**Background**

Small leather, shoe and packaging workshops cut soft sheet with loose knife dies. Many still strike the dies by hand, which is slow and leaves ragged edges. They need a swing arm clicker press: the operator lays board, stock and die on a table, swings an arm over them and trips one pressing stroke. These users look after machines themselves, with spanners and a grease gun. No service technician is near.

**Goals**

- At least 50 kN on dies up to 220 x 300 mm in the table's middle, through stock up to 5 mm thick.
- Table at least 500 x 320 mm.
- Dies 19 to 32 mm high, on boards 30 to 50 mm thick.
- 15 cuts a minute, up to 2,000 a day.
- The arm swings at least 80 degrees to either side without disturbing the cutting depth.
- At most 50 N by hand to swing the arm or trip a stroke.
- One stroke per trip, even if the control is held.

**Constraints**

- 200 machines a year, at a factory cost of no more than 3,500 euros each.
- At most 750 mm wide, 1,100 deep and 1,500 high with the arm centred, and 550 kg, so that a pallet truck takes it through a workshop door.
- 380 V three-phase supply from a 16 A connector; motor rating at most 1.5 kW.
- An emergency stop in the operator's reach, and no restart by itself after a power cut.
- Dry, dusty indoor use. Greasing up to twice a shift is acceptable.
- We are a general machine builder with sheet metal, welding, machining, grinding, assembly and paint shops. Outside suppliers offer castings, forgings, mouldings, gears, heat treatment, hydraulics, drives and standard parts.

# The design

**Six tonnes, briefly**

1. **Rating.** I rate the press for 59 kN, 18% over the brief. The die's centre lies 335 mm in front of the column, so the arm carries 59 x 0.335 = 19.8 kN m. A force that rises to 59 kN through 5 mm of stock takes 59 x 5 / 2 = 148 J.

2. **Stroke.** 25 mm leaves 20 mm above a die that stands on 5 mm stock, enough to swing the arm over it.

**Where the power comes from**

3. **A flywheel.** Three millimetres above the bottom the arm moves at about 185 mm/s, and 50 kN at that speed is 9.3 kW. The motor may have 1.5. A slower hydraulic cylinder would manage, but its pump, valves and seals need clean oil and a technician. A flywheel needs grease. Its rim is 506 mm outside, 380 inside and 100 wide. With web and hub it has about 3.2 kg m2, and at 224 rpm it holds 3.2 x 23.5² / 2 = 880 J. The cut takes 17% of that before friction. A 1.1 kW, 1400 rpm motor drives it through two V-belts, 80 to 500 mm.

4. **Drive below, pull from above.** A 506 mm flywheel on top of the 1136 mm high head would reach 1642 mm, over the limit. So the shaft lies under the table at 495 mm, the flywheel behind the frame and the motor low on the right. An eccentric of 12.5 mm pulls the column down through a link.

**An arm that swings without changing its depth**

5. **Column on thrust bearings.** If the arm turned the height screw, 95 degrees would shift it 7 x 95 / 360 = 1.8 mm. Instead column and arm turn round a spindle that stands still. An 81209 roller bearing takes the cut and a 51107 ball bearing lifts the arm. The C45 column is 120 mm thick above its shoulder and 110 below. The shoulder presses the arm down, so its clamp bolts need not hold the 59 kN by friction. The column's bearings are some 420 mm apart and take 47 kN each, up to 7 MPa at the lowest setting, so it runs directly in greased iron bores. Under the arm it bends with about 90 MPa.

6. **Height.** A Tr44 x 7 spindle gives 25 mm down and 30 up, so the closed gap runs from 44 to 99 mm. Die and board need 49 to 82. The cut pulls 59 MPa in the thread's 35.6 mm relief. A T-screw clamp grips the handwheel's hub, and a rod through a lug on the head keeps the clamp from turning.

**A C-frame that wants to open**

7. **One hollow casting in GJL-300.** A welded frame needs no pattern, but each wall, rib and bearing boss is a plate to cut, fit and weld on all 200 machines. Hollow walls keep the mass down: flanks of 8 mm in the pedestal, 14 round the link and 22 at the knee, where the cut bends the frame most. Floor, bulkhead and cross wall close the bed to a box against dies on the table's wings.

**Slow, heavily loaded bearings**

8. **Greased bronze on shaft and link.** This saves cost and suits the users' grease gun. The overhung eccentric loads the front main bush with 59 x 218 / 150 = 86 kN, about 21 MPa. The shaft's 60 mm journal bends with up to 59 kN x 68 mm = 4.0 kN m, or 190 MPa, hence 42CrMo4. The link's small end sees about 60 MPa but only rocks 4 degrees each way; it gets aluminium bronze.

**One stroke, then stop**

9. **Rolling key clutch.** Holding 59 kN three millimetres above the bottom takes about 470 N m before friction. A two-faced friction clutch of 80 mm mean radius would need some 10 kN of spring force, against 50 N at the hand. A 20 mm key that rolls into one of three grooves needs only a light spring, and waits at most a third of a turn, 0.09 s.

10. **A held lever.** The lever pulls a latch off the key's tail through a hook. A cam on the shaft then knocks the hook aside, so that the latch can return in time to catch the tail. Either of its two springs closes it alone.

11. **Stopping at the top.** A band brake drags all the time. Its spring presses with 660 N, 82 mm from the axis; with friction of 0.28 over 308 degrees the other end keeps 147 N, so the torque is (660 - 147) x 0.082 = 42 N m. If the brake is let go slack, the tail runs into a polyurethane buffer.

**Making**

- Frame, arm, flywheel, handwheel: sand-cast grey iron. Link: ductile iron. Faces left as cast have 1 to 2 degrees of draft.
- Shaft, spindle, column, bushes, collars, posts: turned; the running faces of shaft and column are ground.
- Latch, hook, cam, crank, rocker, brackets: laser cut, with holes and working faces machined. This needs no press tools at 200 a year.
- Pull nut and brake drum: turned from ductile iron bar and tube.
- Bought: motor, belts, thrust bearings, starter, emergency stop, buffers, rod ends, lining and fasteners. The five springs are coiled to our sizes.

**Assembly**

1. Press bushes, brake post and spring fork into the frame.
2. Bring link and pull nut up aslant through the bed's floor; push the shaft in from the front.
3. Hold the arm in the throat and lower the column through it. Seat its shoulder, then tighten the arm's bolts.
4. Fit bearings, spindle, shim, cap, handwheel and clamp.
5. Fit drum, band, cam, key, trip crank, latch and springs.
6. Fit lever and rod, then inner collar, flywheel, outer collar and end plate.
7. Fit motor, belts and electrics. Check that the flywheel turns clockwise from the front.

**Check against the brief**

What I ask for below under emergency stop and weak spots is still missing from the model; no press may be released without it.

- Force: rated 59 kN; to be tested. I expect the flywheel to slow by 20 to 25% in 5 mm stock if greased, and far more if dry.
- Die size: met, the arm's flat face is 256 mm wide and about 370 deep, for dies of 220 x 300.
- Table: met, 580 x 360 mm against 500 x 320.
- Dies and boards: met, 44 to 99 mm closed, where 49 to 82 are needed.
- 15 cuts a minute: met on energy, since the motor has 4 s to restore each cut and gives 1.1 kW x 4 s = 4.4 kJ, five times what the flywheel holds; pace and life at 2,000 a day to be tested.
- Swing: met, 95 degrees each way (80 asked) at constant height.
- Hand forces: to be tested; I expect up to 30 N at the lever and under 50 N at the arm.
- Single stroke: met by calculation; to be proved in use. Once the cam has knocked the hook aside, the weaker spring alone closes the latch in about 0.03 s before friction, and the tail takes over 0.1 s to come round.
- Size: about 650 x 970 x 1330 mm with the arm set highest, within the limits of 750 x 1100 x 1500 so far; to be checked again with guard and two-hand trip.
- Mass: under 550 kg so far. The pieces add up to about 480 kg, which is the specified mass. That leaves 70 kg for all that is still to be added, so it must be weighed with that on.
- Supply: met, 1.1 of 1.5 kW and 2.7 of 16 A at 380 V.
- Emergency stop: within reach, but missed as a full stop. It cuts only the motor, and the flywheel can still drive a stroke while it runs down. The trip must be locked whenever the starter is off, and after a start until the flywheel is up to speed; a stroke already begun will still run to its end. I have still to work out a bolt that springs into the lever's way and that only current draws back, and what tells it the flywheel's speed.
- No restart after a power cut: met, through an undervoltage release.
- Dust: not shown. A wiper guards the column's lower bearing, but its upper one and the clutch have no seal; a run in dust must tell whether they need one.
- Greasing: met, nine nipples once a shift and a grease cup every four hours.
- Cost: not costed; before release, quotes must be held against the 3,500 euros, guard, two-hand trip, trip lock and any overload device included. Plain bushes, laser-cut trip parts, one bush design for both main bearings and standard bought parts serve it.

Weak spots I can't accept: there are no guards, so the user would have to fence belts and flywheel and add two-hand tripping. We must fit both: a guard that opens for greasing only once the flywheel stands still and keeps the motor off while open, and a two-hand trip so far from the arm that no hand gets under it before it closes. The key's wait and half a turn take up to (1/3 + 1/2) x 60 / 224 = 0.223 s, so at a hand's 1.6 m/s that is at least 0.36 m wherever the arm cuts; a place for it has still to be found. For the guard I have still to work out how it closes round the trip rod and the motor's 45 mm of slide, and what keeps it locked until the flywheel stands. A trip while switched off is stored and strikes at the next start; the lock on the trip must prevent that too.

Nothing yet limits the force if the arm is set too low: we must add an overload device, or prove every part that carries the force for it.

One stays open: the open frame springs, by an estimated 1.3 mm/m out of square in a centred cut and 3 at the table's wing, so heavy cuts belong in the middle. Even there it is 0.4 mm over a 300 mm die. A test must show if that cuts clean, and the buyer must be asked about the wings; otherwise knee and neck need thicker flanks.

design.py (build123d, millimetres) builds the pieces and their assembly, and ends with product, the parts list, where each made piece names the folder of its shop programs. Its other words: bodies: what moves as one, the first standing still; joins: how the copies of a body hold; joints: a tree, each at 0 in the pose drawn; after: joints that move first; holds_by: the pair that keeps a setting, or hand, or load; stops: copies that meet at the end of a range; loops: pins that close a linkage; couples: gears, screws, belts and cables; followers: pushed along until they touch; springs: their two ends; cables: drawn only; order: each copy with the way it comes from, and how far; show: about six seconds of the product at work; comes_out: pulls right out; along: threaded on before the wire is fixed; pushed: stays until it is moved on; yearly: how many are made in a year; spec: the ratings, loads, sizes and flows of such a product; drives: what moves each axis; tools: tool points with their payload; harnesses: wires and cables with their ends, holds and runs, cut to length. Part 1 of 6:

FILE: design.py
"""Mechanical swing arm clicker press, 59 kN: flywheel, rolling key clutch, eccentric, sliding column."""
import math
from collections import namedtuple

from build123d import *

# The column's axis is x = y = 0. A corner of an outline is (u, v), (u, v, radius) or (u, v, Chamfer(leg)).
Chamfer = namedtuple("Chamfer", "leg")


def polar(r, angle, about=(0, 0)):
    return about[0] + r * math.cos(math.radians(angle)), about[1] + r * math.sin(math.radians(angle))


def swung(point, angle, about=(0, 0)):
    """A point that is given from `about`, turned anticlockwise round it."""
    return polar(point[1], angle + 90, polar(point[0], angle, about))


# Fits and fasteners
RUN = 0.06  # off a journal in an H8 bore
SLIP = 0.02  # off a shaft under a keyed hub
PRESS = {16: 0.03, 26: 0.055, 42: 0.065, 72: 0.08, 100: 0.09, 104: 0.09}  # on what is pressed into an H7 seat of that size
CLOSES = 0.8  # the share of it by which a bush's bore closes
KNURL_GRIP, DRIVEN_GRIP = 0.05, 0.04  # of a knurl, and of a grooved or slotted pin, as they sit
DOWEL_GRIP = 0.02  # by which a hole is reamed under its m6 dowel
END_PLAY = 0.2
BROKEN, BEVEL, NOSE, LEAD = map(Chamfer, (0.5, 1, 1.5, 2))  # edges of cut pieces
DRAFT = 1  # of the sand castings
SLOPE = math.tan(math.radians(DRAFT))
PITCH = {4: 0.7, 5: 0.8, 6: 1, 8: 1.25, 10: 1.5, 12: 1.75, 14: 2, 16: 2, 20: 2.5, 44: 7, 84: 2, 13.16: 1.337}
THREAD_RELIEF = {8: (2.5, 1), 12: (3, 1.3), 14: (4, 1.5), 16: (4, 1.5), 44: (14, 4.2), 84: (4, 1.5)}  # its width, and its depth, which is also that of the thread's chamfer
HEX = {4: (7, 2.8, 3.2), 5: (8, 3.5, 4.7), 6: (10, 4, 5.2), 8: (13, 5.3, 6.8), 12: (18, 7.5, 10.8), 14: (21, 8.8, 12.8), 16: (24, 10, 14.8), 20: (30, 12.5, 18)}  # flats, ISO 4017 head, ISO 4032 nut
WASHER = {5: (5.3, 10, 1), 8: (8.4, 16, 1.6), 16: (17, 30, 3), 20: (21, 37, 3)}  # ISO 7089
LOCK_WASHER = {8: (8.1, 14.8, 2), 16: (16.2, 27.4, 3.5)}  # DIN 127 B, pressed flat
CLEARANCE, SUNK_HEAD = {4: 4.5, 5: 5.5, 6: 6.6, 8: 9, 16: 17.5, 20: 22}, 2.24  # ISO 273 holes; an ISO 10642 head, in diameters
PAN_HEAD, CARRIAGE_HEAD = {4: (8, 3.1), 5: (9.5, 3.7)}, (20, 4.5, 5)  # across and high; the square neck of DIN 603 M8
SHOULDER = {10: (8, 13, 16, 7), 12: (10, 16, 18, 8)}  # ISO 7379 by its shoulder: thread and its length, head across and high
GROOVED_HEAD = {2.5: (4.6, 1.6), 4: (7, 2.4)}  # ISO 8746
KEY = {8: (7, 4, 3.3, 0.3), 16: (10, 6, 4.3, 0.5)}  # DIN 6885 by width: height, depth in the shaft, in the hub, chamfer
NIPPLE_M, NIPPLE_IN, GREASE_WAY = 6, 7.5, 4  # DIN 71412
# Posts, shoulder screws, set screws, countersunk screws and the bolts of arm, clamp and stop bracket go in with medium thread locker.

# Main axes
SHAFT_Z = 495
ECCENTRICITY = 12.5
STROKE = 2 * ECCENTRICITY
LINK_L = 170
ECCENTRIC_Z = SHAFT_Z + ECCENTRICITY
PIN_Z = ECCENTRIC_Z + LINK_L
SET_DOWN, SET_UP = 25, 30  # height setting; at its top the arm stays 29 under the head, clear of a finger
SWING = 95.5  # each way, until the arm meets the neck
FORCE = 59000  # newtons

# Frame, parted at x = 0; its side views hold at the flanks
BODY_X, EDGE_R, BLEND_R, SMALL_BLEND_R = 114, 10, 8, 6  # half width, outer and inner corners
WALL, THROAT_WALL, BED_WALL = 10, 16, 16
PEDESTAL_FLANK, BED_FLANK, KNEE_FLANK = 8, 14, 22  # the flanks are thickest where the cut bends the frame most
FOOT_X, FOOT_T, FRONT_Y, REAR_Y, BACK_Y = 245, 16, -220, 270, 250
FLARE_LOW, FLARE_HIGH = (200, FOOT_T), (132, 112)
TAPER_LOW, TAPER_HIGH = (BODY_X, 760), (90, 1140)  # the neck narrows toward the head
TABLE_W, TABLE_D, TABLE_T, TABLE_Y, TABLE_Z = 580, 360, 24, -515, 730  # depth and thickness at the ends
TABLE_FRONT_R, TABLE_BACK_R, TABLE_EDGE_R = 40, 10, 3
TONGUE_X, TONGUE_Y, TONGUE_R = 98, -70, 66  # the table runs on toward the column
DECK_Z, THROAT_Y, THROAT_Z, NECK_Y = 726, 138, 1045, 342
HEAD_Z0, HEAD_Z1 = 1040, 1136
FRAME_FRONT = [(FOOT_X, 0), (FOOT_X, FOOT_T, 12), (*FLARE_LOW, 35), (*FLARE_HIGH, 240), (BODY_X, 205, 400), (*TAPER_LOW, 1500), TAPER_HIGH]
FRAME_SIDE = [(FRONT_Y, -10), (REAR_Y, -10), (REAR_Y, 348, 40), (BACK_Y, 388, 40), (BACK_Y, 575, 120), (NECK_Y, 728, 220), (NECK_Y, 979, 230), (215, 1114, 220), (0, 1125), (0, THROAT_Z),
              (THROAT_Y, THROAT_Z, 22), (THROAT_Y, DECK_Z, 50), (-198, DECK_Z), (-198, 415, 40), (FRONT_Y, 380, 70)]
BELLY_SIDE, BELLY_R = [(-497, 720), (-497, 660, 170), (-425, 530, 250), (-300, 454, 400), (-150, 420), (-150, 720)], 22
CORE_FRONT = [(190, -20), (190, 14, 15), (123, 107, 240), (BODY_X - PEDESTAL_FLANK, 204, 400), (BODY_X - PEDESTAL_FLANK, 360, 400),
              (BODY_X - KNEE_FLANK, 660, 400), (BODY_X - KNEE_FLANK, 950, 400), (TAPER_HIGH[0] - WALL, TAPER_HIGH[1])]
HEAD_PROFILE = [(0, HEAD_Z0), (96, HEAD_Z0, 14), (104, 1091, 170), (99, HEAD_Z1, 20), (0, HEAD_Z1)]
RIB_FRONT, RIB_T, RIB_EDGE_R, RIB_YS = [(70, 520), (228, 604, 200), (280, 715)], 20, 7, (-402, -236)
ROOF_Z, INNER_RIB_H, INNER_BLEND_R = 704, 80, 4  # the front pair runs on under the table, the rear pair as a bulkhead
CROSS_WALL_Y, WEB_T, FLOOR_Z, KNEE_Z, ROOM_R = 88, 14, 384, 668, 12
BULKHEAD_YS = (RIB_YS[1] - WEB_T / 2, RIB_YS[1] + WEB_T / 2)
# The belly's wall runs on inside as a floor, to the cross wall: the bed is a closed box, which a die on the table's wing cannot twist open.
FLOOR = [(FRAME_SIDE[-2][0] + WALL, 428, ROOM_R), (8, FLOOR_Z, 200), (CROSS_WALL_Y + BED_WALL, FLOOR_Z, ROOM_R)]  # its underside
BELLY_ROOM = [(-485, ROOF_Z, ROOM_R), (-485, 662, 100), (-413, 541, 230), (-294, 469, 200), (BULKHEAD_YS[0], 457, ROOM_R), (BULKHEAD_YS[0], ROOF_Z, ROOM_R)]
LINK_ROOM = [(BULKHEAD_YS[1], ROOF_Z, ROOM_R), (BULKHEAD_YS[1], 454, ROOM_R), (10, FLOOR_Z + BED_WALL, 180), (CROSS_WALL_Y, FLOOR_Z + BED_WALL, ROOM_R),
             (CROSS_WALL_Y, 678, ROOM_R), (-160, ROOF_Z, 200)]
KNEE = [(CROSS_WALL_Y + BED_WALL, KNEE_Z, ROOM_R), (204, KNEE_Z, 70), (THROAT_Y + THROAT_WALL, 950, 300), (THROAT_Y + THROAT_WALL, 1068, 30), (108, 1068, ROOM_R)]  # deck and throat thicken toward their corner
NECK_ROOM = [(FRONT_Y + PEDESTAL_FLANK, -10), (FRONT_Y + PEDESTAL_FLANK, 376, 60), (FLOOR[0][0], 409, ROOM_R), *FLOOR, *KNEE, (KNEE[-1][0], 1108, ROOM_R),
             (211, 1103, 210), (NECK_Y - WALL, 976, 220), (NECK_Y - WALL, 733, 210), (BACK_Y - WALL, 580, 130), (BACK_Y - WALL, 386, 50), (REAR_Y - PEDESTAL_FLANK, 344, 30), (REAR_Y - PEDESTAL_FLANK, -10)]
KNEE_WEB = [(CROSS_WALL_Y, 640), (NECK_Y, 540), (NECK_Y, 780), (230, 680, 60), (THROAT_Y, 800), (CROSS_WALL_Y, DECK_Z)]  # it ties the knee to the back wall, and runs out along both
LINK_HOLE_Y, LINK_HOLE_W, LINK_HOLE_L, SHAFT_HOLE_D = -38, 152, 104, 116  # in floor and bulkhead, to put link and shaft through
OVAL_Y, OVAL_Z, OVAL_A, OVAL_B, BEAD_W, BEAD_H = -33, 490, 116, 76, 24, 7
MOUTH_W, MOUTH_R, MOUTH_LOW, MOUTH_HIGH = 152, 16, (-250, 443), (-460, 593)  # the opening in the belly
SIDE_WINDOW = [(-135, 93, 12), (185, 93, 12), (185, 282, 25), (0, 294, 900), (-135, 286, 22)]
REAR_WINDOW_W, REAR_WINDOW_Z0, REAR_WINDOW_Z1 = 124, 100, 256
NOTCH_W, NOTCH_H = 184, 50
GREASE_RIB_W, GREASE_RIB_FORE, CUP_RIB_T = 52, 12, 18  # round the grease ways
GREASE_RIB = [(-BODY_X, SHAFT_Z - 15), (0, SHAFT_Z - 4), (0, SHAFT_Z + 4), (-BODY_X, SHAFT_Z + 15)]
BRAKE_RIB = [(-BODY_X, SHAFT_Z - 30), *GREASE_RIB[1:]]  # the rear one also backs the brake post
COLUMN_BOSS_D, COLUMN_BOSS_Z1, COLUMN_BOSS_LOW_D, COLUMN_BOSS_Z0 = 160, 736, 146, 590
SHAFT_BOSS_D, FRONT_BOSS_Y, REAR_BOSS_Y = 108, 30, 256  # one barrel holds both main bushes
BARREL_ROOM_D, BARREL_ROOM_L, DRAIN_D = 84, 66, 40  # it is cored out between them, and open below for spent grease
SADDLE_W, SADDLE_Y, COLUMN_ROOM_D, COLUMN_ROOM_Z = 72, 38, 118, 550  # a saddle props the front bearing against the column's boss, and clears the column's foot
CORE_HOLE_W, CORE_HOLE_H, CORE_HOLE_Z = 80, 140, 860  # in the neck's back
GUIDE_R, GUIDE_ANGLE, GUIDE_D, GUIDE_HOLE, GUIDE_L = 115, -12, 12, 12.5, 220
GUIDE_AT = polar(GUIDE_R, GUIDE_ANGLE)
GUIDE_LUG_W, GUIDE_LUG_Z, GUIDE_LUG_H, GUIDE_LUG_R = 46, 1095, 28, 20
BACK_PAD_X, BACK_PAD_Z0, BACK_PAD_Z1, LEVER_BOSS_W, LEVER_BOSS_L = 109, 388, 564, 34, 35
CUP_AT, CUP_M, CUP_IN = (-31, -108), 13.16, 12.5  # G1/4
CUP_WAY_DOWN, CUP_WAY_LEAN, CUP_WAY, NIPPLE_WAY = 3.5, 45, [(GREASE_WAY, 0, 42), (3.5, 42, 79)], [(5, 0, 48), (GREASE_WAY, 48, 82)]  # drilled in steps: size, from, to
BOSS_CHANNEL, HEAD_CHANNEL, CHANNEL_W, CHANNEL_H = (674, 716), (1095, 1052), 10, 5  # cored in the column's bearings, for grease: heights of the ring and of its branches' ends
HEAD_NIPPLE, NIPPLE_SPOT_D = (-91, 45, HEAD_CHANNEL[0]), 16
WIPER_D, WIPER_H, WIPER_LIP_H, WIPER_GRIP = 120, 7, 3, 0.3  # on the column
PLATE_W, PLATE_H, PLATE_T, PLATE_Y, PLATE_Z, STUD_D, STUD_IN = 100, 62, 0.8, 215, 946, 2.5, 7
PLATE_HOLES = [(u * (PLATE_W / 2 - 5), v * (PLATE_H / 2 - 5)) for u in (-1, 1) for v in (-1, 1)]

# Column and arm
COLUMN_D, COLUMN_FOOT_D, COLUMN_Z1, COLUMN_EDGE_R = 120, 110, 1160, 3  # over and under the shoulder that presses the arm down
COLUMN_BORE, COLUMN_Z0, COLUMN_LEAD = 70, 605, (4, 2)  # length and depth of its lead-ins
NUT_GUIDE_D, NUT_GUIDE_L, COLUMN_NECK_D, COLUMN_NECK_L, COLUMN_NECK_R = 85, 290, 107.8, 8, 1  # the pull nut's bore; the undercut at the shoulder
COLUMN_L = COLUMN_Z1 - COLUMN_Z0
CAP_D, CAP_H, CAP_RIM_H, CAP_TOP_D, CAP_EDGE_R, TOP_NIPPLE_R = 90, 20, 3, 76, 4, 53  # the nipple's head swings clear of the cap as it is screwed in
CAP_M, CAP_THREAD_L, CAP_PIN_X, CAP_PIN_D, CAP_PIN_IN, RUN_OUT_D, RUN_OUT_L = 84, 23, 28, 6, 8, 85, 8
CAP_SCREW_M, CAP_SCREW_L, CAP_SCREW_DOWN, TOP_GREASE_DOWN, PLUG_M, PLUG_L, PLUG_IN, PLUG_SUNK = 8, 16, 13, 42, 5, 5, 12, 1
ARM_Z, ARM_PLATE_T, ARM_PLATE_X, ARM_X, ARM_REACH = 824, 38, 130, 87, 500
ARM_LUG_X, ARM_LUG_Y, ARM_HUB_R, ARM_WAIST, ARM_WAIST_R = 58, 108, 88, (52, 100), 16  # between its two lugs the hub is round
ARM_SLIT, ARM_HUB_H, ARM_HUB_SPOT_D = 4, 151, 124
# A bolt at each end of the hub, screwed into the far lug with 100 kN, squeezes it with 20 MPa: it stays seated in the cut.
ARM_BOLT_M, ARM_BOLT_L, ARM_BOLT_X, ARM_BOLT_Y, ARM_BOLT_ZS, ARM_SPOT_D = 20, 120, -77, 73, (26, 126), 44
ARM_THREAD_X, ARM_THREAD_L = ARM_SLIT / 2, 44
COLUMN_STEP = ARM_Z + ARM_HUB_H - COLUMN_Z0
ARM_FORE, ARM_PAD_X = [(ARM_PLATE_X, -ARM_REACH, 10), (ARM_PLATE_X, -125, 60)], ARM_BOLT_X - 4
ARM_BOLT_PAD = [(ARM_PAD_X, ARM_LUG_Y, 28), (ARM_PAD_X, 42, 30), (-ARM_X - 1, 22, 8)]  # the left lugs stand out, so that no deep spot face notches the hub
ARM_PLAN = [*ARM_FORE, (ARM_X + 1, 38, 8), (ARM_LUG_X, ARM_LUG_Y, 20), *ARM_BOLT_PAD, *[(-x, y, r) for x, y, r in reversed(ARM_FORE)]]
ARM_SIDE = [(-ARM_REACH, 0), (ARM_LUG_Y + 10, 0), (ARM_LUG_Y + 10, 157), (-250, 150, 900), (-431, 110, 170), (1 - ARM_REACH, 49, 16)]
ARM_WALL, ARM_FLOOR = 14, 28
ARM_ROOM = [(-450, ARM_FLOOR, 8), (-88, ARM_FLOOR, 10), (-88, 137, 10), (-250, 134, 700), (-400, 101, 100), (-450, 70, 8)]
ARM_HOLE_W, ARM_HOLE_Y0, ARM_HOLE_Y1, ARM_HOLE_Z = 104, -444, -190, 66
GUSSET_YS, GUSSET_T, GUSSET_H, GUSSET_R = (-388, -260), 16, 46, 4
ARM_EDGE_R, ARM_COVE_R, ARM_H = 7, 24, ARM_SIDE[2][1]
ARM_BEVEL = 2  # round the face, where the hand lays the die
PEG_Y, PEG_SEAT, PEG_D, PEG_L, PEG_IN, PEG_BOSS_D, PEG_SPOT_D, PEG_BOSS_ZS = -474, 84, 14, 118, 20, 28, 30, (45, 100)

# Thrust bearings: bores of shaft washer and housing washer, outside, height, corner radius, size and number of the rollers or balls
Thrust = namedtuple("Thrust", "bore clear outside height corner d count")
MAIN_BEARING = Thrust(45, 47, 73, 20, 1, 9, 14)  # 81209, takes the cut: 255 kN at rest
LIFT_BEARING = Thrust(35, 37, 52, 12, 0.6, 6.35, 19)  # 51107, lifts the arm

# Spindle, handwheel and clamp
SPINDLE_D, SPINDLE_Z0, SPINDLE_THREAD_L, SPINDLE_RELIEF_R = 44, 750, 142, 3  # Tr44 x 7, DIN 103
TR_FLANK, TR_ROOM, TR_PLAY, TR_PILOT = 15, 0.5, 0.15, 3  # its flanks' lean, the room at its roots, its backlash, and its lead-in
TR_LEAN = math.tan(math.radians(TR_FLANK))
SEAT_D, SEAT_Z, SEAT_H = 80, 1067, 20
WASHER_SINK, WASHER_PLAY = 3, 0.4  # recesses that centre the bearings' housing washers
THRUST_SHIM_D, THRUST_SHIM_T, THRUST_PLAY = 45, 1, 0.04  # shims are picked, 0.5 to 2 in all, to leave both bearings 0.02 to 0.07 with the cap tight
FLANGE_D, FLANGE_R, FLANGE_Z = 70, 0.8, SEAT_Z + SEAT_H + MAIN_BEARING.height  # the spindle's collar
FLANGE_TOP = COLUMN_Z1 - CAP_THREAD_L + WASHER_SINK - THRUST_PLAY - LIFT_BEARING.height - THRUST_SHIM_T
NUT_D, NUT_BORE, NUT_BELOW, NUT_ABOVE, NUT_THREAD_L = NUT_GUIDE_D - 0.3, 46, 50, 187.5, 65
FORK_W, FORK_TOP, FORK_R = 34, 48, 10.5
DOG_M, DOG_SCREW_L, DOG_D, DOG_L, DOG_Z, DOG_PLAY = 12, 20, 8.5, 6, 798, 1  # a screw in the column ends the setting both ways, in a waist of the pull nut
WAIST_D, WAIST = 72, (DOG_Z - PIN_Z - SET_DOWN - DOG_D / 2, DOG_Z - PIN_Z + SET_UP + DOG_D / 2)
WAIST_NIPPLE_ANGLE, WAIST_NIPPLE_R, THREAD_GREASE_Z = 135, COLUMN_FOOT_D / 2, NUT_ABOVE - NUT_THREAD_L / 2 - 2 * PITCH[SPINDLE_D]  # the waist leads grease to the nut's guides and thread
WHEEL_D, WHEEL_RIM_W, WHEEL_RIM_Z, WHEEL_RIM_H, WHEEL_SPOKES, WHEEL_ANGLE = 276, 17, 58, 20, 5, -82
NUT_GROOVE_Z = SPINDLE_Z0 - PIN_Z + PITCH[SPINDLE_D] * (6.5 - WHEEL_ANGLE / 360)  # where the nut's groove begins, half a pitch off the spindle's
WHEEL_Z, WHEEL_HUB_D, WHEEL_HUB_H, WHEEL_BORE, WHEEL_KEY_L = 1193, 58, 84, 25, 50
SPOKE_T, SPOKE_BLEND_R, SPOKE_ENDS = 12, 2, [(18, 36, 50), (WHEEL_D / 2 - WHEEL_RIM_W + 4, 27, WHEEL_RIM_Z + WHEEL_RIM_H / 2 + 0.5)]  # radius, width, height
WHEEL_BOSS_D, WHEEL_BOSS_Z, WHEEL_CROWN_D, WHEEL_EDGE_R = 70, 67, 48, 3
WHEEL_KEY_W, WHEEL_KEY_Z = 8, WHEEL_Z + WHEEL_HUB_H / 2
TOP_Z, TOP_M, TOP_THREAD_L = 1300, 16, 20
CLAMP_Z, CLAMP_H, CLAMP_BORE, CLAMP_D, CLAMP_GAP, CLAMP_ANGLE = 1215, 24, 46, 70, 2, -37
CLAMP_SCREW_X, CLAMP_X, CLAMP_BODY_T, CLAMP_CAP_T, TAIL_W, TAIL_T = 38, 51, 27, 16, 24, 12
TAIL_L, TAIL_ANGLE, TAIL_TOP = GUIDE_R + 26, GUIDE_ANGLE - CLAMP_ANGLE, TAIL_T - CLAMP_H / 2
CLAMP_EDGE_R, CLAMP_COVE_R, TAIL_ROOT, TAIL_R = 3, 4.5, 40, 10
CLAMP_M, CLAMP_TAP_IN, CLAMP_HOLE, CLAMP_SPOT_D = 12, 17, 13, 22
WHEEL_GROOVE = [CLAMP_Z - WHEEL_Z + side * (CLAMP_H + END_PLAY) / 2 for side in (-1, 1)]
T_SCREW_L, T_THREAD_L, T_BAR_D, T_BAR_L, T_KNURL_L = 130, 31, 10, 100, 12
T_COLLAR_D, T_COLLAR_H, T_SHANK_D, T_EYE_D, T_EYE_L = 20, 6, 14, 16, 18

# Shaft, link and bushes, all
JOURNAL_D, JOURNAL_FILLET, MAIN_SEAT_D, MAIN_BUSH_L, BUSH_FLANGE_D, BUSH_FLANGE_T = 60, 1.5, 72, 76, 84, 4
GROOVE_W, GROOVE_H, BUSH_LEAD = 6, 1, (3, 1)  # for grease, in the bushes; length and depth of the main bushes' lead-in
O_RING_CORD, O_RING_GROOVE_D, O_RING_GROOVE_W = 2.5, 64.2, 3.3  # the rear bush has a ring: its spent grease leaves into the frame, away from the brake
ECCENTRIC_D, BIG_SEAT_D, BIG_END_D, BIG_END_W = 90, 100, 134, 44
PIN_D, PIN_L, SMALL_SEAT_D, SMALL_END_D, SMALL_END_W, SHANK_W, SHANK_T = 35, 76, 42, 78, FORK_W - 2 * END_PLAY, 40, 22
LINK_RIB_H, LINK_NIPPLE_ANGLE, PIN_PLAY, PIN_GRIP = 7, -39, 0.04, 0.03
SMALL_WAY_LEAN, SMALL_WAY_L, SMALL_WAY_BOSS, SMALL_NIPPLE_TURN = 18, 62, 16, 20  # the small end's grease way climbs through a rib on the shank's front; its nipple looks at the oval window
SHANK_BLEND_R, LINK_EDGE_R, LINK_COVE_R = 16, 3, 2.5
SHAFT_HEAD_D, SHAFT_Y0, SHAFT_Y1, CLUTCH_SEAT_D = 104, -30, 429, 55
SHAFT_KEY_W, SHAFT_KEYS = 16, ((306, 63), (409, 32))  # middle, length
END_BOLT_M, END_BOLT_IN, LEAD_IN, UNDERCUT = 16, 28, (2, 0.3), (3, 0.4)  # at the eccentric's ends: length, depth
HEAD_Y, CHEEK_Y = -BIG_END_W / 2 - 0.3, FRONT_BOSS_Y - BUSH_FLANGE_T - END_PLAY / 2
FRONT_GREASE_Y, REAR_GREASE_Y = FRONT_BOSS_Y + MAIN_BUSH_L / 2, REAR_BOSS_Y - MAIN_BUSH_L / 2

# Flywheel and clutch
FLY_D, FLY_Y0, FLY_RIM_Y, FLY_RIM_W, FLY_BOSS_Y, FLY_BOSS_D, FLY_BOSS_FLARE = 506, 318, 350, 100, 322, 268, 13
FLY_BORE, FLY_HUB_D, FLY_Y1, FLY_RIM_BORE, FLY_WEB, FLY_BUSH_L = 104, 156, 420, 380, 12, 32
FLY_EYE_R, FLY_EYE_M, FLY_EYE_IN = 222, 12, 22  # two threads for lifting eyes
FLY_FACE_D, FLY_GREASE = 132, [(FLY_BUSH_L / 2, -45, 21.25), (FLY_Y1 - FLY_Y0 - FLY_BUSH_L / 2, 10, 27.5)]  # a way to each bush: its place, lean and length
RING_L, RING_GROOVES = FLY_Y1 - FLY_Y0 - 2 * FLY_BUSH_L, 3
COLLAR_D, COLLAR_FLANGE_D, COLLAR_FLANGE_T, COLLAR_L = 90, 120, 10 - END_PLAY / 2, 41.5
COLLAR_Y0, COLLAR_Y1 = FLY_Y0 - 10, FLY_Y1 + 10
END_PLATE_D, END_PLATE_T = 84, 8
SHIM_D, SHIM_T = 52, COLLAR_Y1 - SHAFT_Y1  # the end plate is bolted tight on it; picked from 0.8 to 1.2 for 0.13 to 0.25 of the flywheel's end play
ROLL_D, ROLL_Y0, ROLL_Y1, ROLL_TURN = 20, 296, 425, 40  # the rolling key
ROLL_PLAY, ROLL_OVER = 0.1, 7  # it may roll past flush, clear of the ring: on that way the brake takes 8.3 J, and the shaft brings 5.9 at most
ROLL_AT, RING_BORE, RING_GROOVE_D = (0, -CLUTCH_SEAT_D / 2), CLUTCH_SEAT_D + 4, ROLL_D + 0.4
ROLL_L, ROLL_HUB_D, ROLL_TAIL_T = ROLL_Y1 - ROLL_Y0, 19, COLLAR_Y0 - ROLL_Y0 - END_PLAY
ROLL_NECK_D, ROLL_NECK_L, ROLL_HEEL_D = 18.8, 4, 12  # its heel bears on the brake drum, its tail on the collar
ROLL_FLANK, ROLL_CORNER_R = (COLLAR_Y0 + COLLAR_L - ROLL_Y0, COLLAR_Y1 - COLLAR_L - ROLL_Y0), 1
ROLL_TAIL = [(-6, -7), (12.2, -31, 8), (16.9, -47.5, 1), (25, -40, 3), (27, -26, 15), (9, 2)]  # from the key's axis; its end is backed off, so that a latch that meets it rolls the key in
ROLL_PIN, DRUM_PIN, SPRING_PIN_D, SPRING_PIN_L, SPRING_PIN_OVER, SPRING_Y = (11.5, -17.5), (-50, -22), 4, 16, 1.5, 290
KEY_SPRING = {"wire": 1.4, "outer": 9, "active_coils": 28, "free_length": 55}
DRUM_D, DRUM_Y, DRUM_POCKET_Y, DRUM_POCKET_Z = 120, REAR_BOSS_Y + BUSH_FLANGE_T + END_PLAY, 285, -14
KEY_STOP_L, KEY_STOP_ANGLE = 25, 151  # a lug of the drum, along the key's spring, takes the blow of the key as it rolls in
KEY_STOP_R, KEY_STOP_CROWN_R, KEY_STOP_ROOT_R = 2, 10, 5
BUFFER_PIN_L, DRUM_PIN_IN = 40, 12
KEY_BUFFER_D, KEY_BUFFER_L, BUFFER_PIN_D, BUFFER_PIN_IN, BUFFER_PIN_HOLE = 24, 12, 10, 18, 11  # if the brake is let go slack, the tail runs into this buffer
ROLL_HEEL_L = ROLL_Y0 - DRUM_POCKET_Y - END_PLAY

# Drag brake, all. The drum pulls on the band's sprung upper ear, so that the spring's 660 N set its 42 N m. That ear has
# room to follow 3 of the lining's 4 before it meets the post; the nut brings the spring back to its fitted length.
BAND_Y, BAND_W, BAND_T, LINING_T, LINING_ARC = 272.5, 22, 5, 4, 308
POST_X, POST_D, POST_FLATS, POST_SPIGOT_D, POST_SPIGOT_L, POST_L = -82, 22, 16, 16, 24, 28
EAR_X, EAR_TRAVEL, EAR_R, POST_COLLAR = POST_X - 16, 16, 5, 4
BRAKE_M, BRAKE_BOLT_L, BRAKE_HOLE, BRAKE_SLOT, BRAKE_WASHER = 8, 110, 9, 3, (8.4, 24, 2)  # the slots let the ears draw in; an ISO 7093 washer
BAND_R, EAR_Z = DRUM_D / 2 + LINING_T, (POST_FLATS + EAR_TRAVEL) / 2
POST_Z = SHAFT_Z - EAR_Z + POST_FLATS / 2
BRAKE_SPRING = {"wire": 3.5, "outer": 22, "active_coils": 8, "free_length": 63, "fitted_length": 41}

# Latch, all
LATCH_PLATE = 10  # latch and hook are ground thinner, to turn on shoulders of this length
LATCH_AT, LATCH_Y, LATCH_T, LATCH_TURN, LATCH_PIVOT_D = (-75, SHAFT_Z - 90), 297, LATCH_PLATE - END_PLAY, 11, 10
TOOTH_FOOT, TOOTH_TIP, TOOTH_SLOPE, TOOTH_BACK_L = (92, 8, 3.5), (89, 25), 25, 32  # if the latch is back before the key has found a groove, the tooth's slope pushes the tail on
LATCH_TOOTH = [TOOTH_FOOT, TOOTH_TIP, (*polar(TOOTH_BACK_L, 180 + TOOTH_SLOPE, TOOTH_TIP), 10)]
LATCH_END, LATCH_TAIL = [(150, -12, 50), (197, 30, 6), (187, 41, 6), (146, TOOTH_FOOT[1], 30)], [(0, 17, 60), (-74, 11, 9), (-74, -11, 9), (0, -17, 60)]  # all from its pivot
LATCH_POST_D, LATCH_POST_M, LATCH_POST_IN, TOMMY_D, TOMMY_Y = 28, 12, 16, 5, 9
LATCH_STOP_R, LATCH_STOP_D, LATCH_STOP_FLATS, LATCH_STOP_FLATS_L = 135, 12, 22, 12  # a post, screwed home on its shoulder with 60 N m
BUFFER_D, BUFFER_L = 22, 16  # on that post; it takes the latch's blow at each stroke
BUFFER_Y = LATCH_Y + (LATCH_T - BUFFER_L) / 2
LATCH_ANCHOR, ANCHOR_M, ANCHOR_L, ANCHOR_OUT, ANCHOR_OVER = (186, 31), 5, 20, LATCH_Y - SPRING_Y, 3  # a spring hangs on a screw, between its head and its lock nut
SPRING_POST_AT, SPRING_POST_D, SPRING_POST_NECK, SPRING_POST_GROOVE, SPRING_POST_M, SPRING_POST_IN = (92, 556), 12, 5, 3, 8, 13
# Two springs close the latch, and either does it alone: 2.5 and 1.3 N m against 0.4 of its weight. The stronger one pushes. It is
# threaded on a stem of the latch that runs on through a fork, and its coils stand closer than its wire, so it pushes even if it breaks.
STEM_AT, STEM_ANGLE, STEM_W, STEM_ROOT, STEM_SEAT_W = 90, -45, 7, 58, 18  # its axis passes the pivot at that distance and angle; its root lies so far along it
SPRING_FORK_AT, SPRING_FORK_D, SPRING_FORK_T, SPRING_FORK_GAP, SPRING_FORK_L, PRONG_L = -9, 24, 8, 10, 44, 20
PUSH_SPRING = {"wire": 1.6, "outer": 16, "active_coils": 20, "free_length": 88, "fitted_length": STEM_ROOT - SPRING_FORK_AT - SPRING_FORK_T / 2}
LATCH_SPRING = {"wire": 1.2, "outer": 11, "active_coils": 72, "free_length": 105}

# Single stroke, all. The rod turns a crank on the latch's post, and the ledge of the crank's hook lifts a pin
# in the latch's tail. A quarter turn later a cam on the shaft knocks the hook aside, the pin drops down the gate, and
# the latch is back in time, even if the lever is held.
LATCH_PIN_R, LATCH_PIN_D, LATCH_PIN_L, HOOK_DROP = 62, 10, 22, 55
HOOK_AT, CRANK_EYE_AT = (-LATCH_PIN_R, HOOK_DROP), (-71, 82)  # from the latch's pivot
CRANK_T, CRANK_HUB_D, CRANK_EYE_D, CRANK_BORE, CRANK_SEAT_D = 10, 40, 22, 20, 26
CRANK_HOLLOW_AT, CRANK_HOLLOW_R = (0, 90), 58  # it clears the brake's ears
HOOK_T, HOOK_PIVOT_D, HOOK_WALL, HOOK_TURN = LATCH_T, 10, 10, 16  # the gate clears the dropped pin at the cam's crest, also under a held lever
HOOK_Y = DRUM_POCKET_Y
CRANK_FACE_Y = HOOK_Y - END_PLAY / 2
CRANK_Y = CRANK_FACE_Y - CRANK_T
CRANK_BUSH_L = LATCH_Y - CRANK_Y - 1.5 * END_PLAY
GATE_R, LEDGE_X, LEDGE_PLAY, LEDGE_R, GATE_DOWN, GATE_UP = LATCH_PIN_D / 2, 2, 0.4, 1, 19, 19  # from the latch's pin
GATE_X = polar(HOOK_DROP, HOOK_TURN)[1] + GATE_R
CRANK_TURN = round(LATCH_TURN + math.degrees(LEDGE_PLAY / LATCH_PIN_R), 2)  # it takes up the play first
SHOE_AT, SHOE_D, HOOK_ANCHOR = (78, -10), 16, (0, -88)  # from the hook's pivot
CAM_AT, CAM_D, CAM_ROOT_X, CAM_CORNER_R, CAM_T = polar(26, -10), 100, 23, 4, 10  # its track is an arc off the shaft's axis
CAM_SCREWS, CAM_SCREW_M, CAM_SCREW_L = [(35, -22), (48, -22)], 5, 20
RETURN_POST_AT, RETURN_SPOT_D, RETURN_BOSS_D, RETURN_BOSS_L = (-48, 316), 26, 32, 34
RETURN_SPRING = {"wire": 2, "outer": 14, "active_coils": 38, "free_length": 98}

# Hand lever and rod
LEVER_X, LEVER_Z, LEVER_SLOPE, LEVER_D, LEVER_L, KNOB_D = -120, 1046, 10.5, 12, 467, 40
LEVER_IN, LEVER_PIN_D, LEVER_PIN_Z, KNOB_IN = 28, 4, 10, 20  # its root is plain, and pinned in the rocker's socket
ROCKER_T, ROCKER_H, ROCKER_FRONT = 20, 22, 236
ROCKER_NOSE = [(44, 7.5, 60), (22, 10, 30), (0, 10, 2)]  # neck and socket: from the front, half height
ROCKER_GRIP, ROCKER_SPOT_D, ROCKER_SPOT_IN = ROCKER_T - END_PLAY, 20, 0.3  # a spot face leaves it free on its shoulder screw
ROCKER_BACK, ROCKER_HUB_H, ROCKER_PIVOT_D, ROCKER_END, ROCKER_SWEEP_R = 105, 34, 12, 12, 200
TRIP_ROD_D, TRIP_ROD_L, TRIP_THREAD_L = 8, 495, 25
ROD_END_D = 8  # bore in the ball (H7)
ROD_END_TH = 8  # thread
ROD_END_B = 12  # ball width
ROD_END_C = 9  # eye width
ROD_END_HEAD = 22  # eye diameter
ROD_END_BALL = 15.88  # ball diameter
ROD_END_H = 36  # ball's centre to the end of the shank
ROD_END_TL = 16  # thread length
ROD_END_NECK = 12.5  # shank diameter
ROD_END_AF = 14  # hexagon across flats
ROD_END_HEX = 5  # hexagon length
ROD_END_TILT = 14  # of the ball, each way
ROD_X = LEVER_X - ROCKER_T / 2 - WASHER[8][2] - ROD_END_B / 2
ROD_Y = CRANK_FACE_Y + WASHER[8][2] + ROD_END_B / 2
RETURN_Y = HOOK_Y + HOOK_T + ANCHOR_OUT
LEVER_Y = ROD_Y - polar(ROCKER_BACK, LEVER_SLOPE)[0]
ROD_TOP = (ROD_X, LEVER_Z - polar(ROCKER_BACK, LEVER_SLOPE)[1])
ROD_FOOT, ROD_PULLED = (swung(CRANK_EYE_AT, -turn, LATCH_AT) for turn in (0, CRANK_TURN))
ROD_LIFT = math.dist(ROD_TOP, ROD_FOOT) - math.dist(ROD_TOP, ROD_PULLED)
LEVER_TURN = round(LEVER_SLOPE - math.degrees(math.asin((LEVER_Z - ROD_TOP[1] - ROD_LIFT) / ROCKER_BACK)), 2)
LEVER_STOP_D, LEVER_STOP_L, LEVER_STOP_IN, LEVER_STOP_HOLE = 10, 32, 20, 16  # a pin in a wide hole of the rocker ends its swing both ways
LEVER_STOP_R = round((LEVER_STOP_HOLE - LEVER_STOP_D) / math.radians(LEVER_TURN), 1)

# Motor (IEC 90S/L, B3, four poles); its own sizes count from the shaft's shoulder and axis
MOTOR_AT, MOTOR_Y, MOTOR_RPM, MOTOR_WATTS = (257, 176), 315, 1400, 1100
MOTOR_H, MOTOR_A, MOTOR_B, MOTOR_C, MOTOR_K, MOTOR_SHAFT_D, MOTOR_SHAFT_L = 90, 140, 125, 56, 10, 24, 50  # IEC 60072
MOTOR_KEY_W, MOTOR_KEY_L, MOTOR_SHORT_B = 8, 40, 100  # its feet are drilled for both lengths
MOTOR_L, MOTOR_FOOT_T, MOTOR_FEET_W, MOTOR_FEET_L, MOTOR_WEB_Z, MOTOR_WEB_T = 293, 12, 176, 155, 45, 11
STATOR_D, SHIELD_L, SHIELD_LUG_R, SHIELD_LUG_ANGLE, FIN_D, FIN_T, FINS = 134, 32, 77, 12, 158, 4, 36
COWL_D, COWL_L, COWL_CONE_L, COWL_T, COWL_NOTCH, COWL_SCREW_ANGLE = 176, 120, 22, 1.5, 26, 108
FIN_LAP, REAR_SHIELD_L = 30, 30  # under the cowl
GRILLE_D, GRILLE_SINK, GRILLE_PITCH, GRILLE_HOLE = 130, 4, 9.5, 6.5
FAN_D, FAN_W, FAN_Y, FAN_BLADES = 136, 30, 18 - MOTOR_L, 7
BOX_W, BOX_Y0, BOX_Y1, BOX_WALL, BOX_FLOOR_Z, BOX_GLAND_Z, TERMINAL_Z = 84, -172, -80, 5, 78, 102, 102
LID_W, LID_L, LID_Z, LID_SLOPE, LID_TOP_Z, LID_TOP_SLOPE = 106, 108, 123, 17, 149, 4
MOTOR_PLATE_L, MOTOR_PLATE_W, MOTOR_PLATE_Y, MOTOR_PLATE_ANGLE = 70, 26, -104, 42
MOTOR_HOLES = [(-MOTOR_C - along, side * MOTOR_A / 2) for along in (MOTOR_B, 0) for side in (-1, 1)]

# Motor bracket and belts; heights along the bracket count from the motor's axis, widths from the middle of its feet
BRACKET_TILT, BRACKET_T, BRACKET_LEG_W, BRACKET_TOP, BRACKET_R = 13, 10, 30, 204, 10
BRACKET_Y, BRACKET_WINDOW = MOTOR_Y - MOTOR_C - MOTOR_B / 2, (-82, 168)
BRACKET_KNEE, BRACKET_FOOT, BRACKET_FOOT_W = -96, -121, 84
SLOT_W, BRACKET_SLOTS = 9, [(-85, -40), (55, 160)]  # the motor slides 30 up to take the belts, and 15 down to tighten them
BRACKET_M, BRACKET_SCREW_L, BRACKET_SCREWS = 8, 25, [(side * y, z) for y, z in ((26, -107), (40, 186)) for side in (-1, 1)]
BRACKET_PADS, BRACKET_PAD_T, BRACKET_PAD_FLANK = [(78, -120, -95), (120, 168, 204)], 16, 30  # width, from, to
BELT_YS, BELT_W, BELT_H, BELT_PITCH_H, GROOVE_ANGLE, GROOVE_UNDER = (361, 376), 13, 8, 3.3, 38, 9  # section A, ISO 4183
PULLEY_PITCH_D, FLY_PITCH_D = 80, 500
PULLEY_D, PULLEY_W, PULLEY_HUB_D, PULLEY_HUB_L, PULLEY_SCREW_M, PULLEY_SCREW_Y = 87, 37, 50, 35, 8, 20

# Starter, emergency stop and cables on the left side, all
STARTER_Y, STARTER_Z, STARTER_L, STARTER_W, STARTER_H, STARTER_EAR = -30, 625, 170, 110, 88, 63
STARTER_WALL, STARTER_FLOOR, STARTER_COVER_H, STARTER_R, BREAKER_X, BREAKER_W = 5, 3, 16, 6, 5, 80
STARTER_GLAND = (34, 20)  # behind the box's middle, out from the frame
INLET_AT, INLET_FLANGE, INLET_FLANGE_T, INLET_SCREWS, INLET_BACK_D, INLET_BACK_L = (-16, 38), 62, 4, 47, 43, 18
INLET_D, INLET_BORE, INLET_L, INLET_PIN_R, INLET_PINS = 53.5, 49.5, 37, 10.75, (7, 5, 5, 5)  # IEC 60309, 16 A: earth and three poles
INLET_HOLES = [(u * INLET_SCREWS / 2, v * INLET_SCREWS / 2) for u in (-1, 1) for v in (-1, 1)]
EARTH_GLAND_X, EARTH_GLAND_H, EARTH_STUD = -30, 56, (-30, 175)
BUTTON_XS, BUTTON_D, BUTTON_IN, BUTTON_TRAVEL = (58, 18), 20, 10, 4
CABLE_D, CABLE_Z, CABLE_GLAND_M, EARTH_GLAND_M, MOTOR_AMPS = 8, 288, 16, 12, 2.7
CLIPS = [((-BODY_X, STARTER_Y + STARTER_GLAND[0], 440), (0, -1, 0), (-1, 0, 0)), ((-BODY_X, 95, 368), (0, 0, -1), (-1, 0, 0)), ((-BODY_X, 222, 328), (0, -1, -1), (-1, 0, 0)),
         *[((x, REAR_Y + (BODY_X - abs(x)) * SLOPE, CABLE_Z), (0, 0, -1), (math.copysign(SLOPE, x), 1, 0)) for x in (-45, 55)]]  # place, way to its screw, way off the frame
STOP_CLIPS = [((-BODY_X, -172, 556), (0, 1, -1), (-1, 0, 0)), ((-BODY_X, -250, 518), (0, 0, -1), (-1, 0, 0))]
STOP_GLAND, RELEASE = (-24, 16), (-36, -8, 2, 26)  # on the starter's front: along it, out from the frame; the undervoltage release inside: its end, sides and top
COIL_XS, COIL_AMPS = (-30, -20), 0.02  # the release's terminals D1 and D2
STOP_AT, STOP_DOWN, STOP_BRACKET_T, STOP_BEND_R, STOP_FOOT_L = (-210, -310), 44, 5, 5, 50  # the stop hangs under the table's left end, and its head stands out past that
STOP_BOLT_M, STOP_BOLT_L, STOP_BOLTS = 6, 16, [(35, -20), (35, 20)]
STATION_W, STATION_H, STATION_BASE_H, STATION_WALL, STATION_R, CONTACT_BLOCK = 68, 53, 27, 2.5, 5, (-12, 12, 8, 24)
STATION_HOLES = [(u, v) for u in (-20, 20) for v in (-27, 27)]
MUSHROOM_D, MUSHROOM_H, MUSHROOM_RISE, MUSHROOM_STEM_D, MUSHROOM_COLLAR_D, MUSHROOM_COLLAR_H, MUSHROOM_TRAVEL = 40, 19, 39, 18, 29.5, 11, 5

# Bought fittings
NIPPLE = {0: (7, 3, 3, 0), 45: (9, 8, 4.5, 5)}  # by the head's lean: flats and height of the hexagon, height of the bend, length of the neck
NIPPLE_THREAD_L, NIPPLE_HEAD = 5.5, [(3, 0), (2.45, 1.4), (2.45, 2.8), (3.25, 3.8), (3.25, 4.9), (1.6, 7.5), (0, 7.5)]
P_CLIP_D = 8  # diameter of the cable, pipe or hose that it holds
P_CLIP_W = 12  # width of the steel band
P_CLIP_T = 0.8  # thickness of the band
P_CLIP_LINER = 1.5  # thickness of the rubber under the band
P_CLIP_BEND = 1.5  # inner radius of the upper leg's bend
P_CLIP_HOLE = 5.3  # screw hole
P_CLIP_HX = 12.5  # from the bundle's axis to the screw
P_CLIP_END = 18.5  # from the bundle's axis to the legs' end
P_CLIP_RUN = 4.7  # straight rubber on the lower leg
P_CLIP_ARC = 281  # how far the rubber goes round the loop
P_CLIP_WIDE = 14.4  # width over the rubber
GLAND = {12: (15, 21, 5, 12.4, 9.8, 7), 16: (19, 23, 5.5, 16.1, 13.2, 10)}  # by thread: flats, height, top of the body's hexagon, neck, seal, thickest cable
GLAND_PITCH, GLAND_THREAD_L, GLAND_RING = 1.5, 8, 1

X, Y, Z = Vector(1, 0, 0), Vector(0, 1, 0), Vector(0, 0, 1)
ON = (Align.CENTER, Align.CENTER, Align.MIN)
UNDER = (Align.CENTER, Align.CENTER, Align.MAX)


# ---------------------------------------------------------------- features

def outline(corners):
    """A face through the corners, rounded or chamfered where a corner says so."""
    with BuildSketch() as face:
        Polygon(*[c[:2] for c in corners], align=None)
        for u, v, edge in (c for c in corners if len(c) == 3):
            corner = face.vertices().sort_by_distance((u, v, 0))[0]
            if isinstance(edge, Chamfer):
                chamfer(corner, edge.leg)
            else:
                fillet(corner, edge)
    return face.sketch


def wrapped(circles):
    """The face inside a band that is drawn anticlockwise round circles of (centre, radius); a hollow has a negative radius."""
    pairs = list(zip(circles, [*circles[1:], circles[0]]))
    outward = [math.degrees(math.atan2(b[1] - a[1], b[0] - a[0]) - math.acos((ra - rb) / math.dist(a, b))) for (a, ra), (b, rb) in pairs]
    with BuildSketch() as face:
        with BuildLine():
            for ((a, ra), (b, rb)), angle, after in zip(pairs, outward, [*outward[1:], outward[0]]):
                flank = Line(polar(ra, angle, a), polar(rb, angle, b))
                TangentArc(flank @ 1, polar(rb, after, b), tangent=flank % 1)
        make_face()
    return face.sketch


def both_sides(half):
    return [*half, *[(-c[0], *c[1:]) for c in reversed(half)]]


def front(y):
    """The plane of a front view (x, z) at y; a negative amount extrudes rearward."""
    return Plane.XZ.offset(-y)


def pointing(at, way, x=None):
    return Plane(origin=at, x_dir=x, z_dir=way).location


def slab(plane, corners, amount, both=False, edge=0):
    """An extruded outline, with the edges of its two faces rounded."""
    with BuildPart() as part:
        with BuildSketch(plane):
            add(outline(corners))
        extrude(amount=amount, both=both)
        if edge:
            fillet(part.faces().filter_by(plane).edges(), edge)
    return part.part


def oblong(u0, u1, v0, v1, *radius):
    return [(u0, v0, *radius), (u1, v0, *radius), (u1, v1, *radius), (u0, v1, *radius)]


def drawn(corners, reach, at=BODY_X):
    """A side view, true at x = at, drawn out from the parting toward +x with its draft."""
    with BuildPart() as half:
        with BuildSketch():
            add(outline(corners))
            offset(amount=at * SLOPE, kind=Kind.INTERSECTION)
        extrude(amount=reach, taper=DRAFT)
    return Plane.YZ * half.part


def blended(a, b, radius=BLEND_R, where=lambda at: True):
    """Two bodies as one, with a fillet in the corner between them."""
    both = a + b
    return both.fillet(radius, [e for e in new_edges(a, b, combined=both) if where(e.center())])


def turned(corners, axis=Axis.Z):
    """A revolved outline of (radius, place along Z or Y)."""
    with BuildPart() as part:
        with BuildSketch(Plane.XZ if axis == Axis.Z else Plane.XY):
            add(outline(corners))
        revolve(axis=axis)
    return part.part


def rims(part):
    return part.edges().filter_by(GeomType.CIRCLE)


def sleeve(bore, outside, length, axis=Axis.Z, edge=BROKEN.leg):
    """A ring, or a pin if it has no bore, with chamfered ends."""
    with BuildPart() as part:
        with BuildSketch(Plane(origin=axis.position, x_dir=X, z_dir=axis.direction)):
            Circle(outside / 2)
            if bore:
                Circle(bore / 2, mode=Mode.SUBTRACT)
        extrude(amount=length)
        chamfer(rims(part), edge)
    return part.part


def stud_end(d, length):
    """The corners of a thread that runs up to a shoulder at 0, with its relief."""
    (width, depth), r = THREAD_RELIEF[d], d / 2
    return [(0, -length), (r, -length, Chamfer(depth)), (r, -width), (r - depth, -width), (r - depth, 0)]


def rod(at, way, d, length):
    return Solid.make_cylinder(d / 2, length, Plane(origin=at, z_dir=way))


def tapped(at, way, d, depth):
    """A blind thread, drilled three pitches deeper."""
    return rod(at, way, d, depth) + rod(at, way, round(d - PITCH[d], 1), depth + 3 * PITCH[d])

def grease_way(at, way, depth):
    return tapped(at, way, NIPPLE_M, NIPPLE_IN) + rod(at, way, GREASE_WAY, depth)


def cut(*tools):
    add(list(tools), mode=Mode.SUBTRACT)


def drill(at, way, d, depth):
    cut(rod(at, way, d, depth))


def tap(at, way, d, depth):
    cut(tapped(at, way, d, depth))


def countersink(at, way, d, depth):
    """A through hole for an ISO 10642 screw."""
    drill(at, way, CLEARANCE[d], depth)
    cut(Solid.make_cone(SUNK_HEAD * d / 2, 0, SUNK_HEAD * d / 2, Plane(origin=at, z_dir=way)))


def key_seat(crown, out, along, width, length, corner=0):
    """A closed keyway in a shaft, DIN 6885."""
    with BuildPart(mode=Mode.PRIVATE) as seat:
        with BuildSketch(Plane(origin=crown, x_dir=along, z_dir=out).offset(-KEY[width][1])):
            SlotOverall(length, width)
        extrude(amount=KEY[width][0])
        if corner:
            fillet(seat.faces().sort_by(Axis(crown, out))[0].edges(), corner)
    cut(seat.part)


def keyway(plane, bore, width, length):
    """A broached keyway in a hub, DIN 6885, toward the plane's second axis."""
    top = bore / 2 + KEY[width][2]
    cut(slab(plane, both_sides([(width / 2, 0), (width / 2, top)]), length))


def trapezoid(male):
    """The groove of the height screw's thread: the radius and the width at its root, and at its mouth."""
    pitch, out = PITCH[SPINDLE_D], 1 if male else -1
    mean, reach = SPINDLE_D / 2 - pitch / 4, pitch / 4 + TR_ROOM
    return [(mean + out * k * reach, pitch / 2 + TR_PLAY * male + 2 * k * reach * TR_LEAN) for k in (-1, 1)]


def trapezoid_thread(male, start, end):
    """Cuts that groove, right-handed, turn by turn from +x at the height `start`."""
    pitch, (root, mouth) = PITCH[SPINDLE_D], trapezoid(male)
    with BuildPart(mode=Mode.PRIVATE) as turn:
        with BuildLine() as path:
            Helix(pitch, pitch, root[0])
        with BuildSketch(Plane.XZ):
            add(outline([(r, side * width / 2) for (r, width), side in ((root, -1), (mouth, -1), (mouth, 1), (root, 1))]))
        sweep(path=path.line, is_frenet=True)
    for k in range(math.ceil((end - start) / pitch)):
        cut(Pos(0, 0, start + k * pitch) * turn.part)


def belt_section(low, high):
    """The corners of a V between two heights over the pitch line."""
    half = lambda above: BELT_W / 2 + (above - BELT_PITCH_H) * math.tan(math.radians(GROOVE_ANGLE / 2))
    return [(h, side * half(h)) for h, side in ((low, -1), (high, -1), (high, 1), (low, 1))]


def belt_groove(pitch_d, y):
    return [(pitch_d / 2 + h, y + across) for h, across in belt_section(-GROOVE_UNDER, BELT_PITCH_H + 1)]


def beside(a, b, share, distance):
    """The point at a distance to the right of the line from a to b."""
    return swung((share * math.dist(a[:2], b[:2]), -distance), math.degrees(math.atan2(b[1] - a[1], b[0] - a[0])), a)


def shoulder_thread(d):
    """Size and depth of the thread that takes a shoulder screw."""
    return SHOULDER[d][0], SHOULDER[d][1] + 3


def under_bracket(height, out=0):
    """The (x, z) of a point on the plane that the motor's bracket lies on, or out from it."""
    return swung((out - MOTOR_H - BRACKET_T, height), BRACKET_TILT, MOTOR_AT)


def along_stem(at, y):
    """A place on the axis of the latch's stem, seen at y."""
    x, z = swung((STEM_AT, at), STEM_ANGLE, LATCH_AT)
    return Vector(x, y, z)


def hooked(spring, a, b, neck_a, neck_b):
    """The two ends of a pull spring whose hooks lie round pins at a and b."""
    way = (b - a).normalized()
    return a - way * (neck_a + spring["wire"]) / 2, b + way * (neck_b + spring["wire"]) / 2


BRAKE_PAD, SPRING_PAD = ((x, REAR_BOSS_Y, z) for x, z in ((POST_X, POST_Z), SPRING_POST_AT))
RETURN_PAD = (RETURN_POST_AT[0], REAR_BOSS_Y + RETURN_Y - SPRING_Y, RETURN_POST_AT[1])
HOOK_PIVOT = Vector(LATCH_AT[0] + HOOK_AT[0], HOOK_Y, LATCH_AT[1] + HOOK_AT[1])
LATCH_STOP = (LATCH_AT[0] + LATCH_STOP_R, REAR_BOSS_Y, LATCH_AT[1] + TOOTH_FOOT[1] + BUFFER_D / 2)
FORK_PAD, UP_STEM = along_stem(SPRING_FORK_AT, RETURN_PAD[1]), Z.rotate(Axis.Y, -STEM_ANGLE)
PUSH_SPRING_ENDS = [along_stem(at, LATCH_Y + LATCH_T / 2) for at in (SPRING_FORK_AT + SPRING_FORK_T / 2, STEM_ROOT)]
LATCH_PAD, LATCH_PIVOT = ((LATCH_AT[0], y, LATCH_AT[1]) for y in (REAR_BOSS_Y, LATCH_Y - END_PLAY / 2))
LEVER_PAD = (LEVER_X + (ROCKER_T + END_PLAY) / 2, LEVER_Y, LEVER_Z)
LEVER_STOP = (LEVER_PAD[0], *polar(LEVER_STOP_R, LEVER_TURN / 2 - LEVER_SLOPE, LEVER_PAD[1:]))
FRONT_NIPPLE, REAR_NIPPLE = (-BODY_X, FRONT_GREASE_Y, SHAFT_Z), (-BODY_X, REAR_GREASE_Y, SHAFT_Z)
NECK_LEAN = math.degrees(math.atan2(TAPER_LOW[0] - TAPER_HIGH[0], TAPER_HIGH[1] - TAPER_LOW[1]))
PLATE_PLANE = Plane(origin=(BODY_X - (PLATE_Z - TAPER_LOW[1]) * math.tan(math.radians(NECK_LEAN)), PLATE_Y, PLATE_Z), x_dir=Y, z_dir=X.rotate(Axis.Y, -NECK_LEAN))
STARTER_PLANE = Plane(origin=(-BODY_X, STARTER_Y, STARTER_Z), x_dir=Z, z_dir=-X)
INLET_PLANE = Plane(origin=(-STARTER_L / 2, *INLET_AT), x_dir=-Z, z_dir=-X)  # on the starter's underside
CLIP_PLANES = [Plane(origin=at, x_dir=screw, z_dir=out) for at, screw, out in CLIPS + STOP_CLIPS]
STOP_PLANE = Plane(Location((*STOP_AT, TABLE_Z - TABLE_T - (TABLE_W / 2 + STOP_AT[0]) * SLOPE), (0, DRAFT, 0)))  # the table's underside
STATION_PLANE = Plane(origin=(0, 0, -STOP_DOWN), x_dir=-Y, z_dir=-X)  # on the stop's bracket
OFF_BRACKET = X.rotate(Axis.Y, -BRACKET_TILT)
BRACKET_SEATS = [Vector(under_bracket(z)[0], BRACKET_Y + y, under_bracket(z)[1]) for y, z in BRACKET_SCREWS]
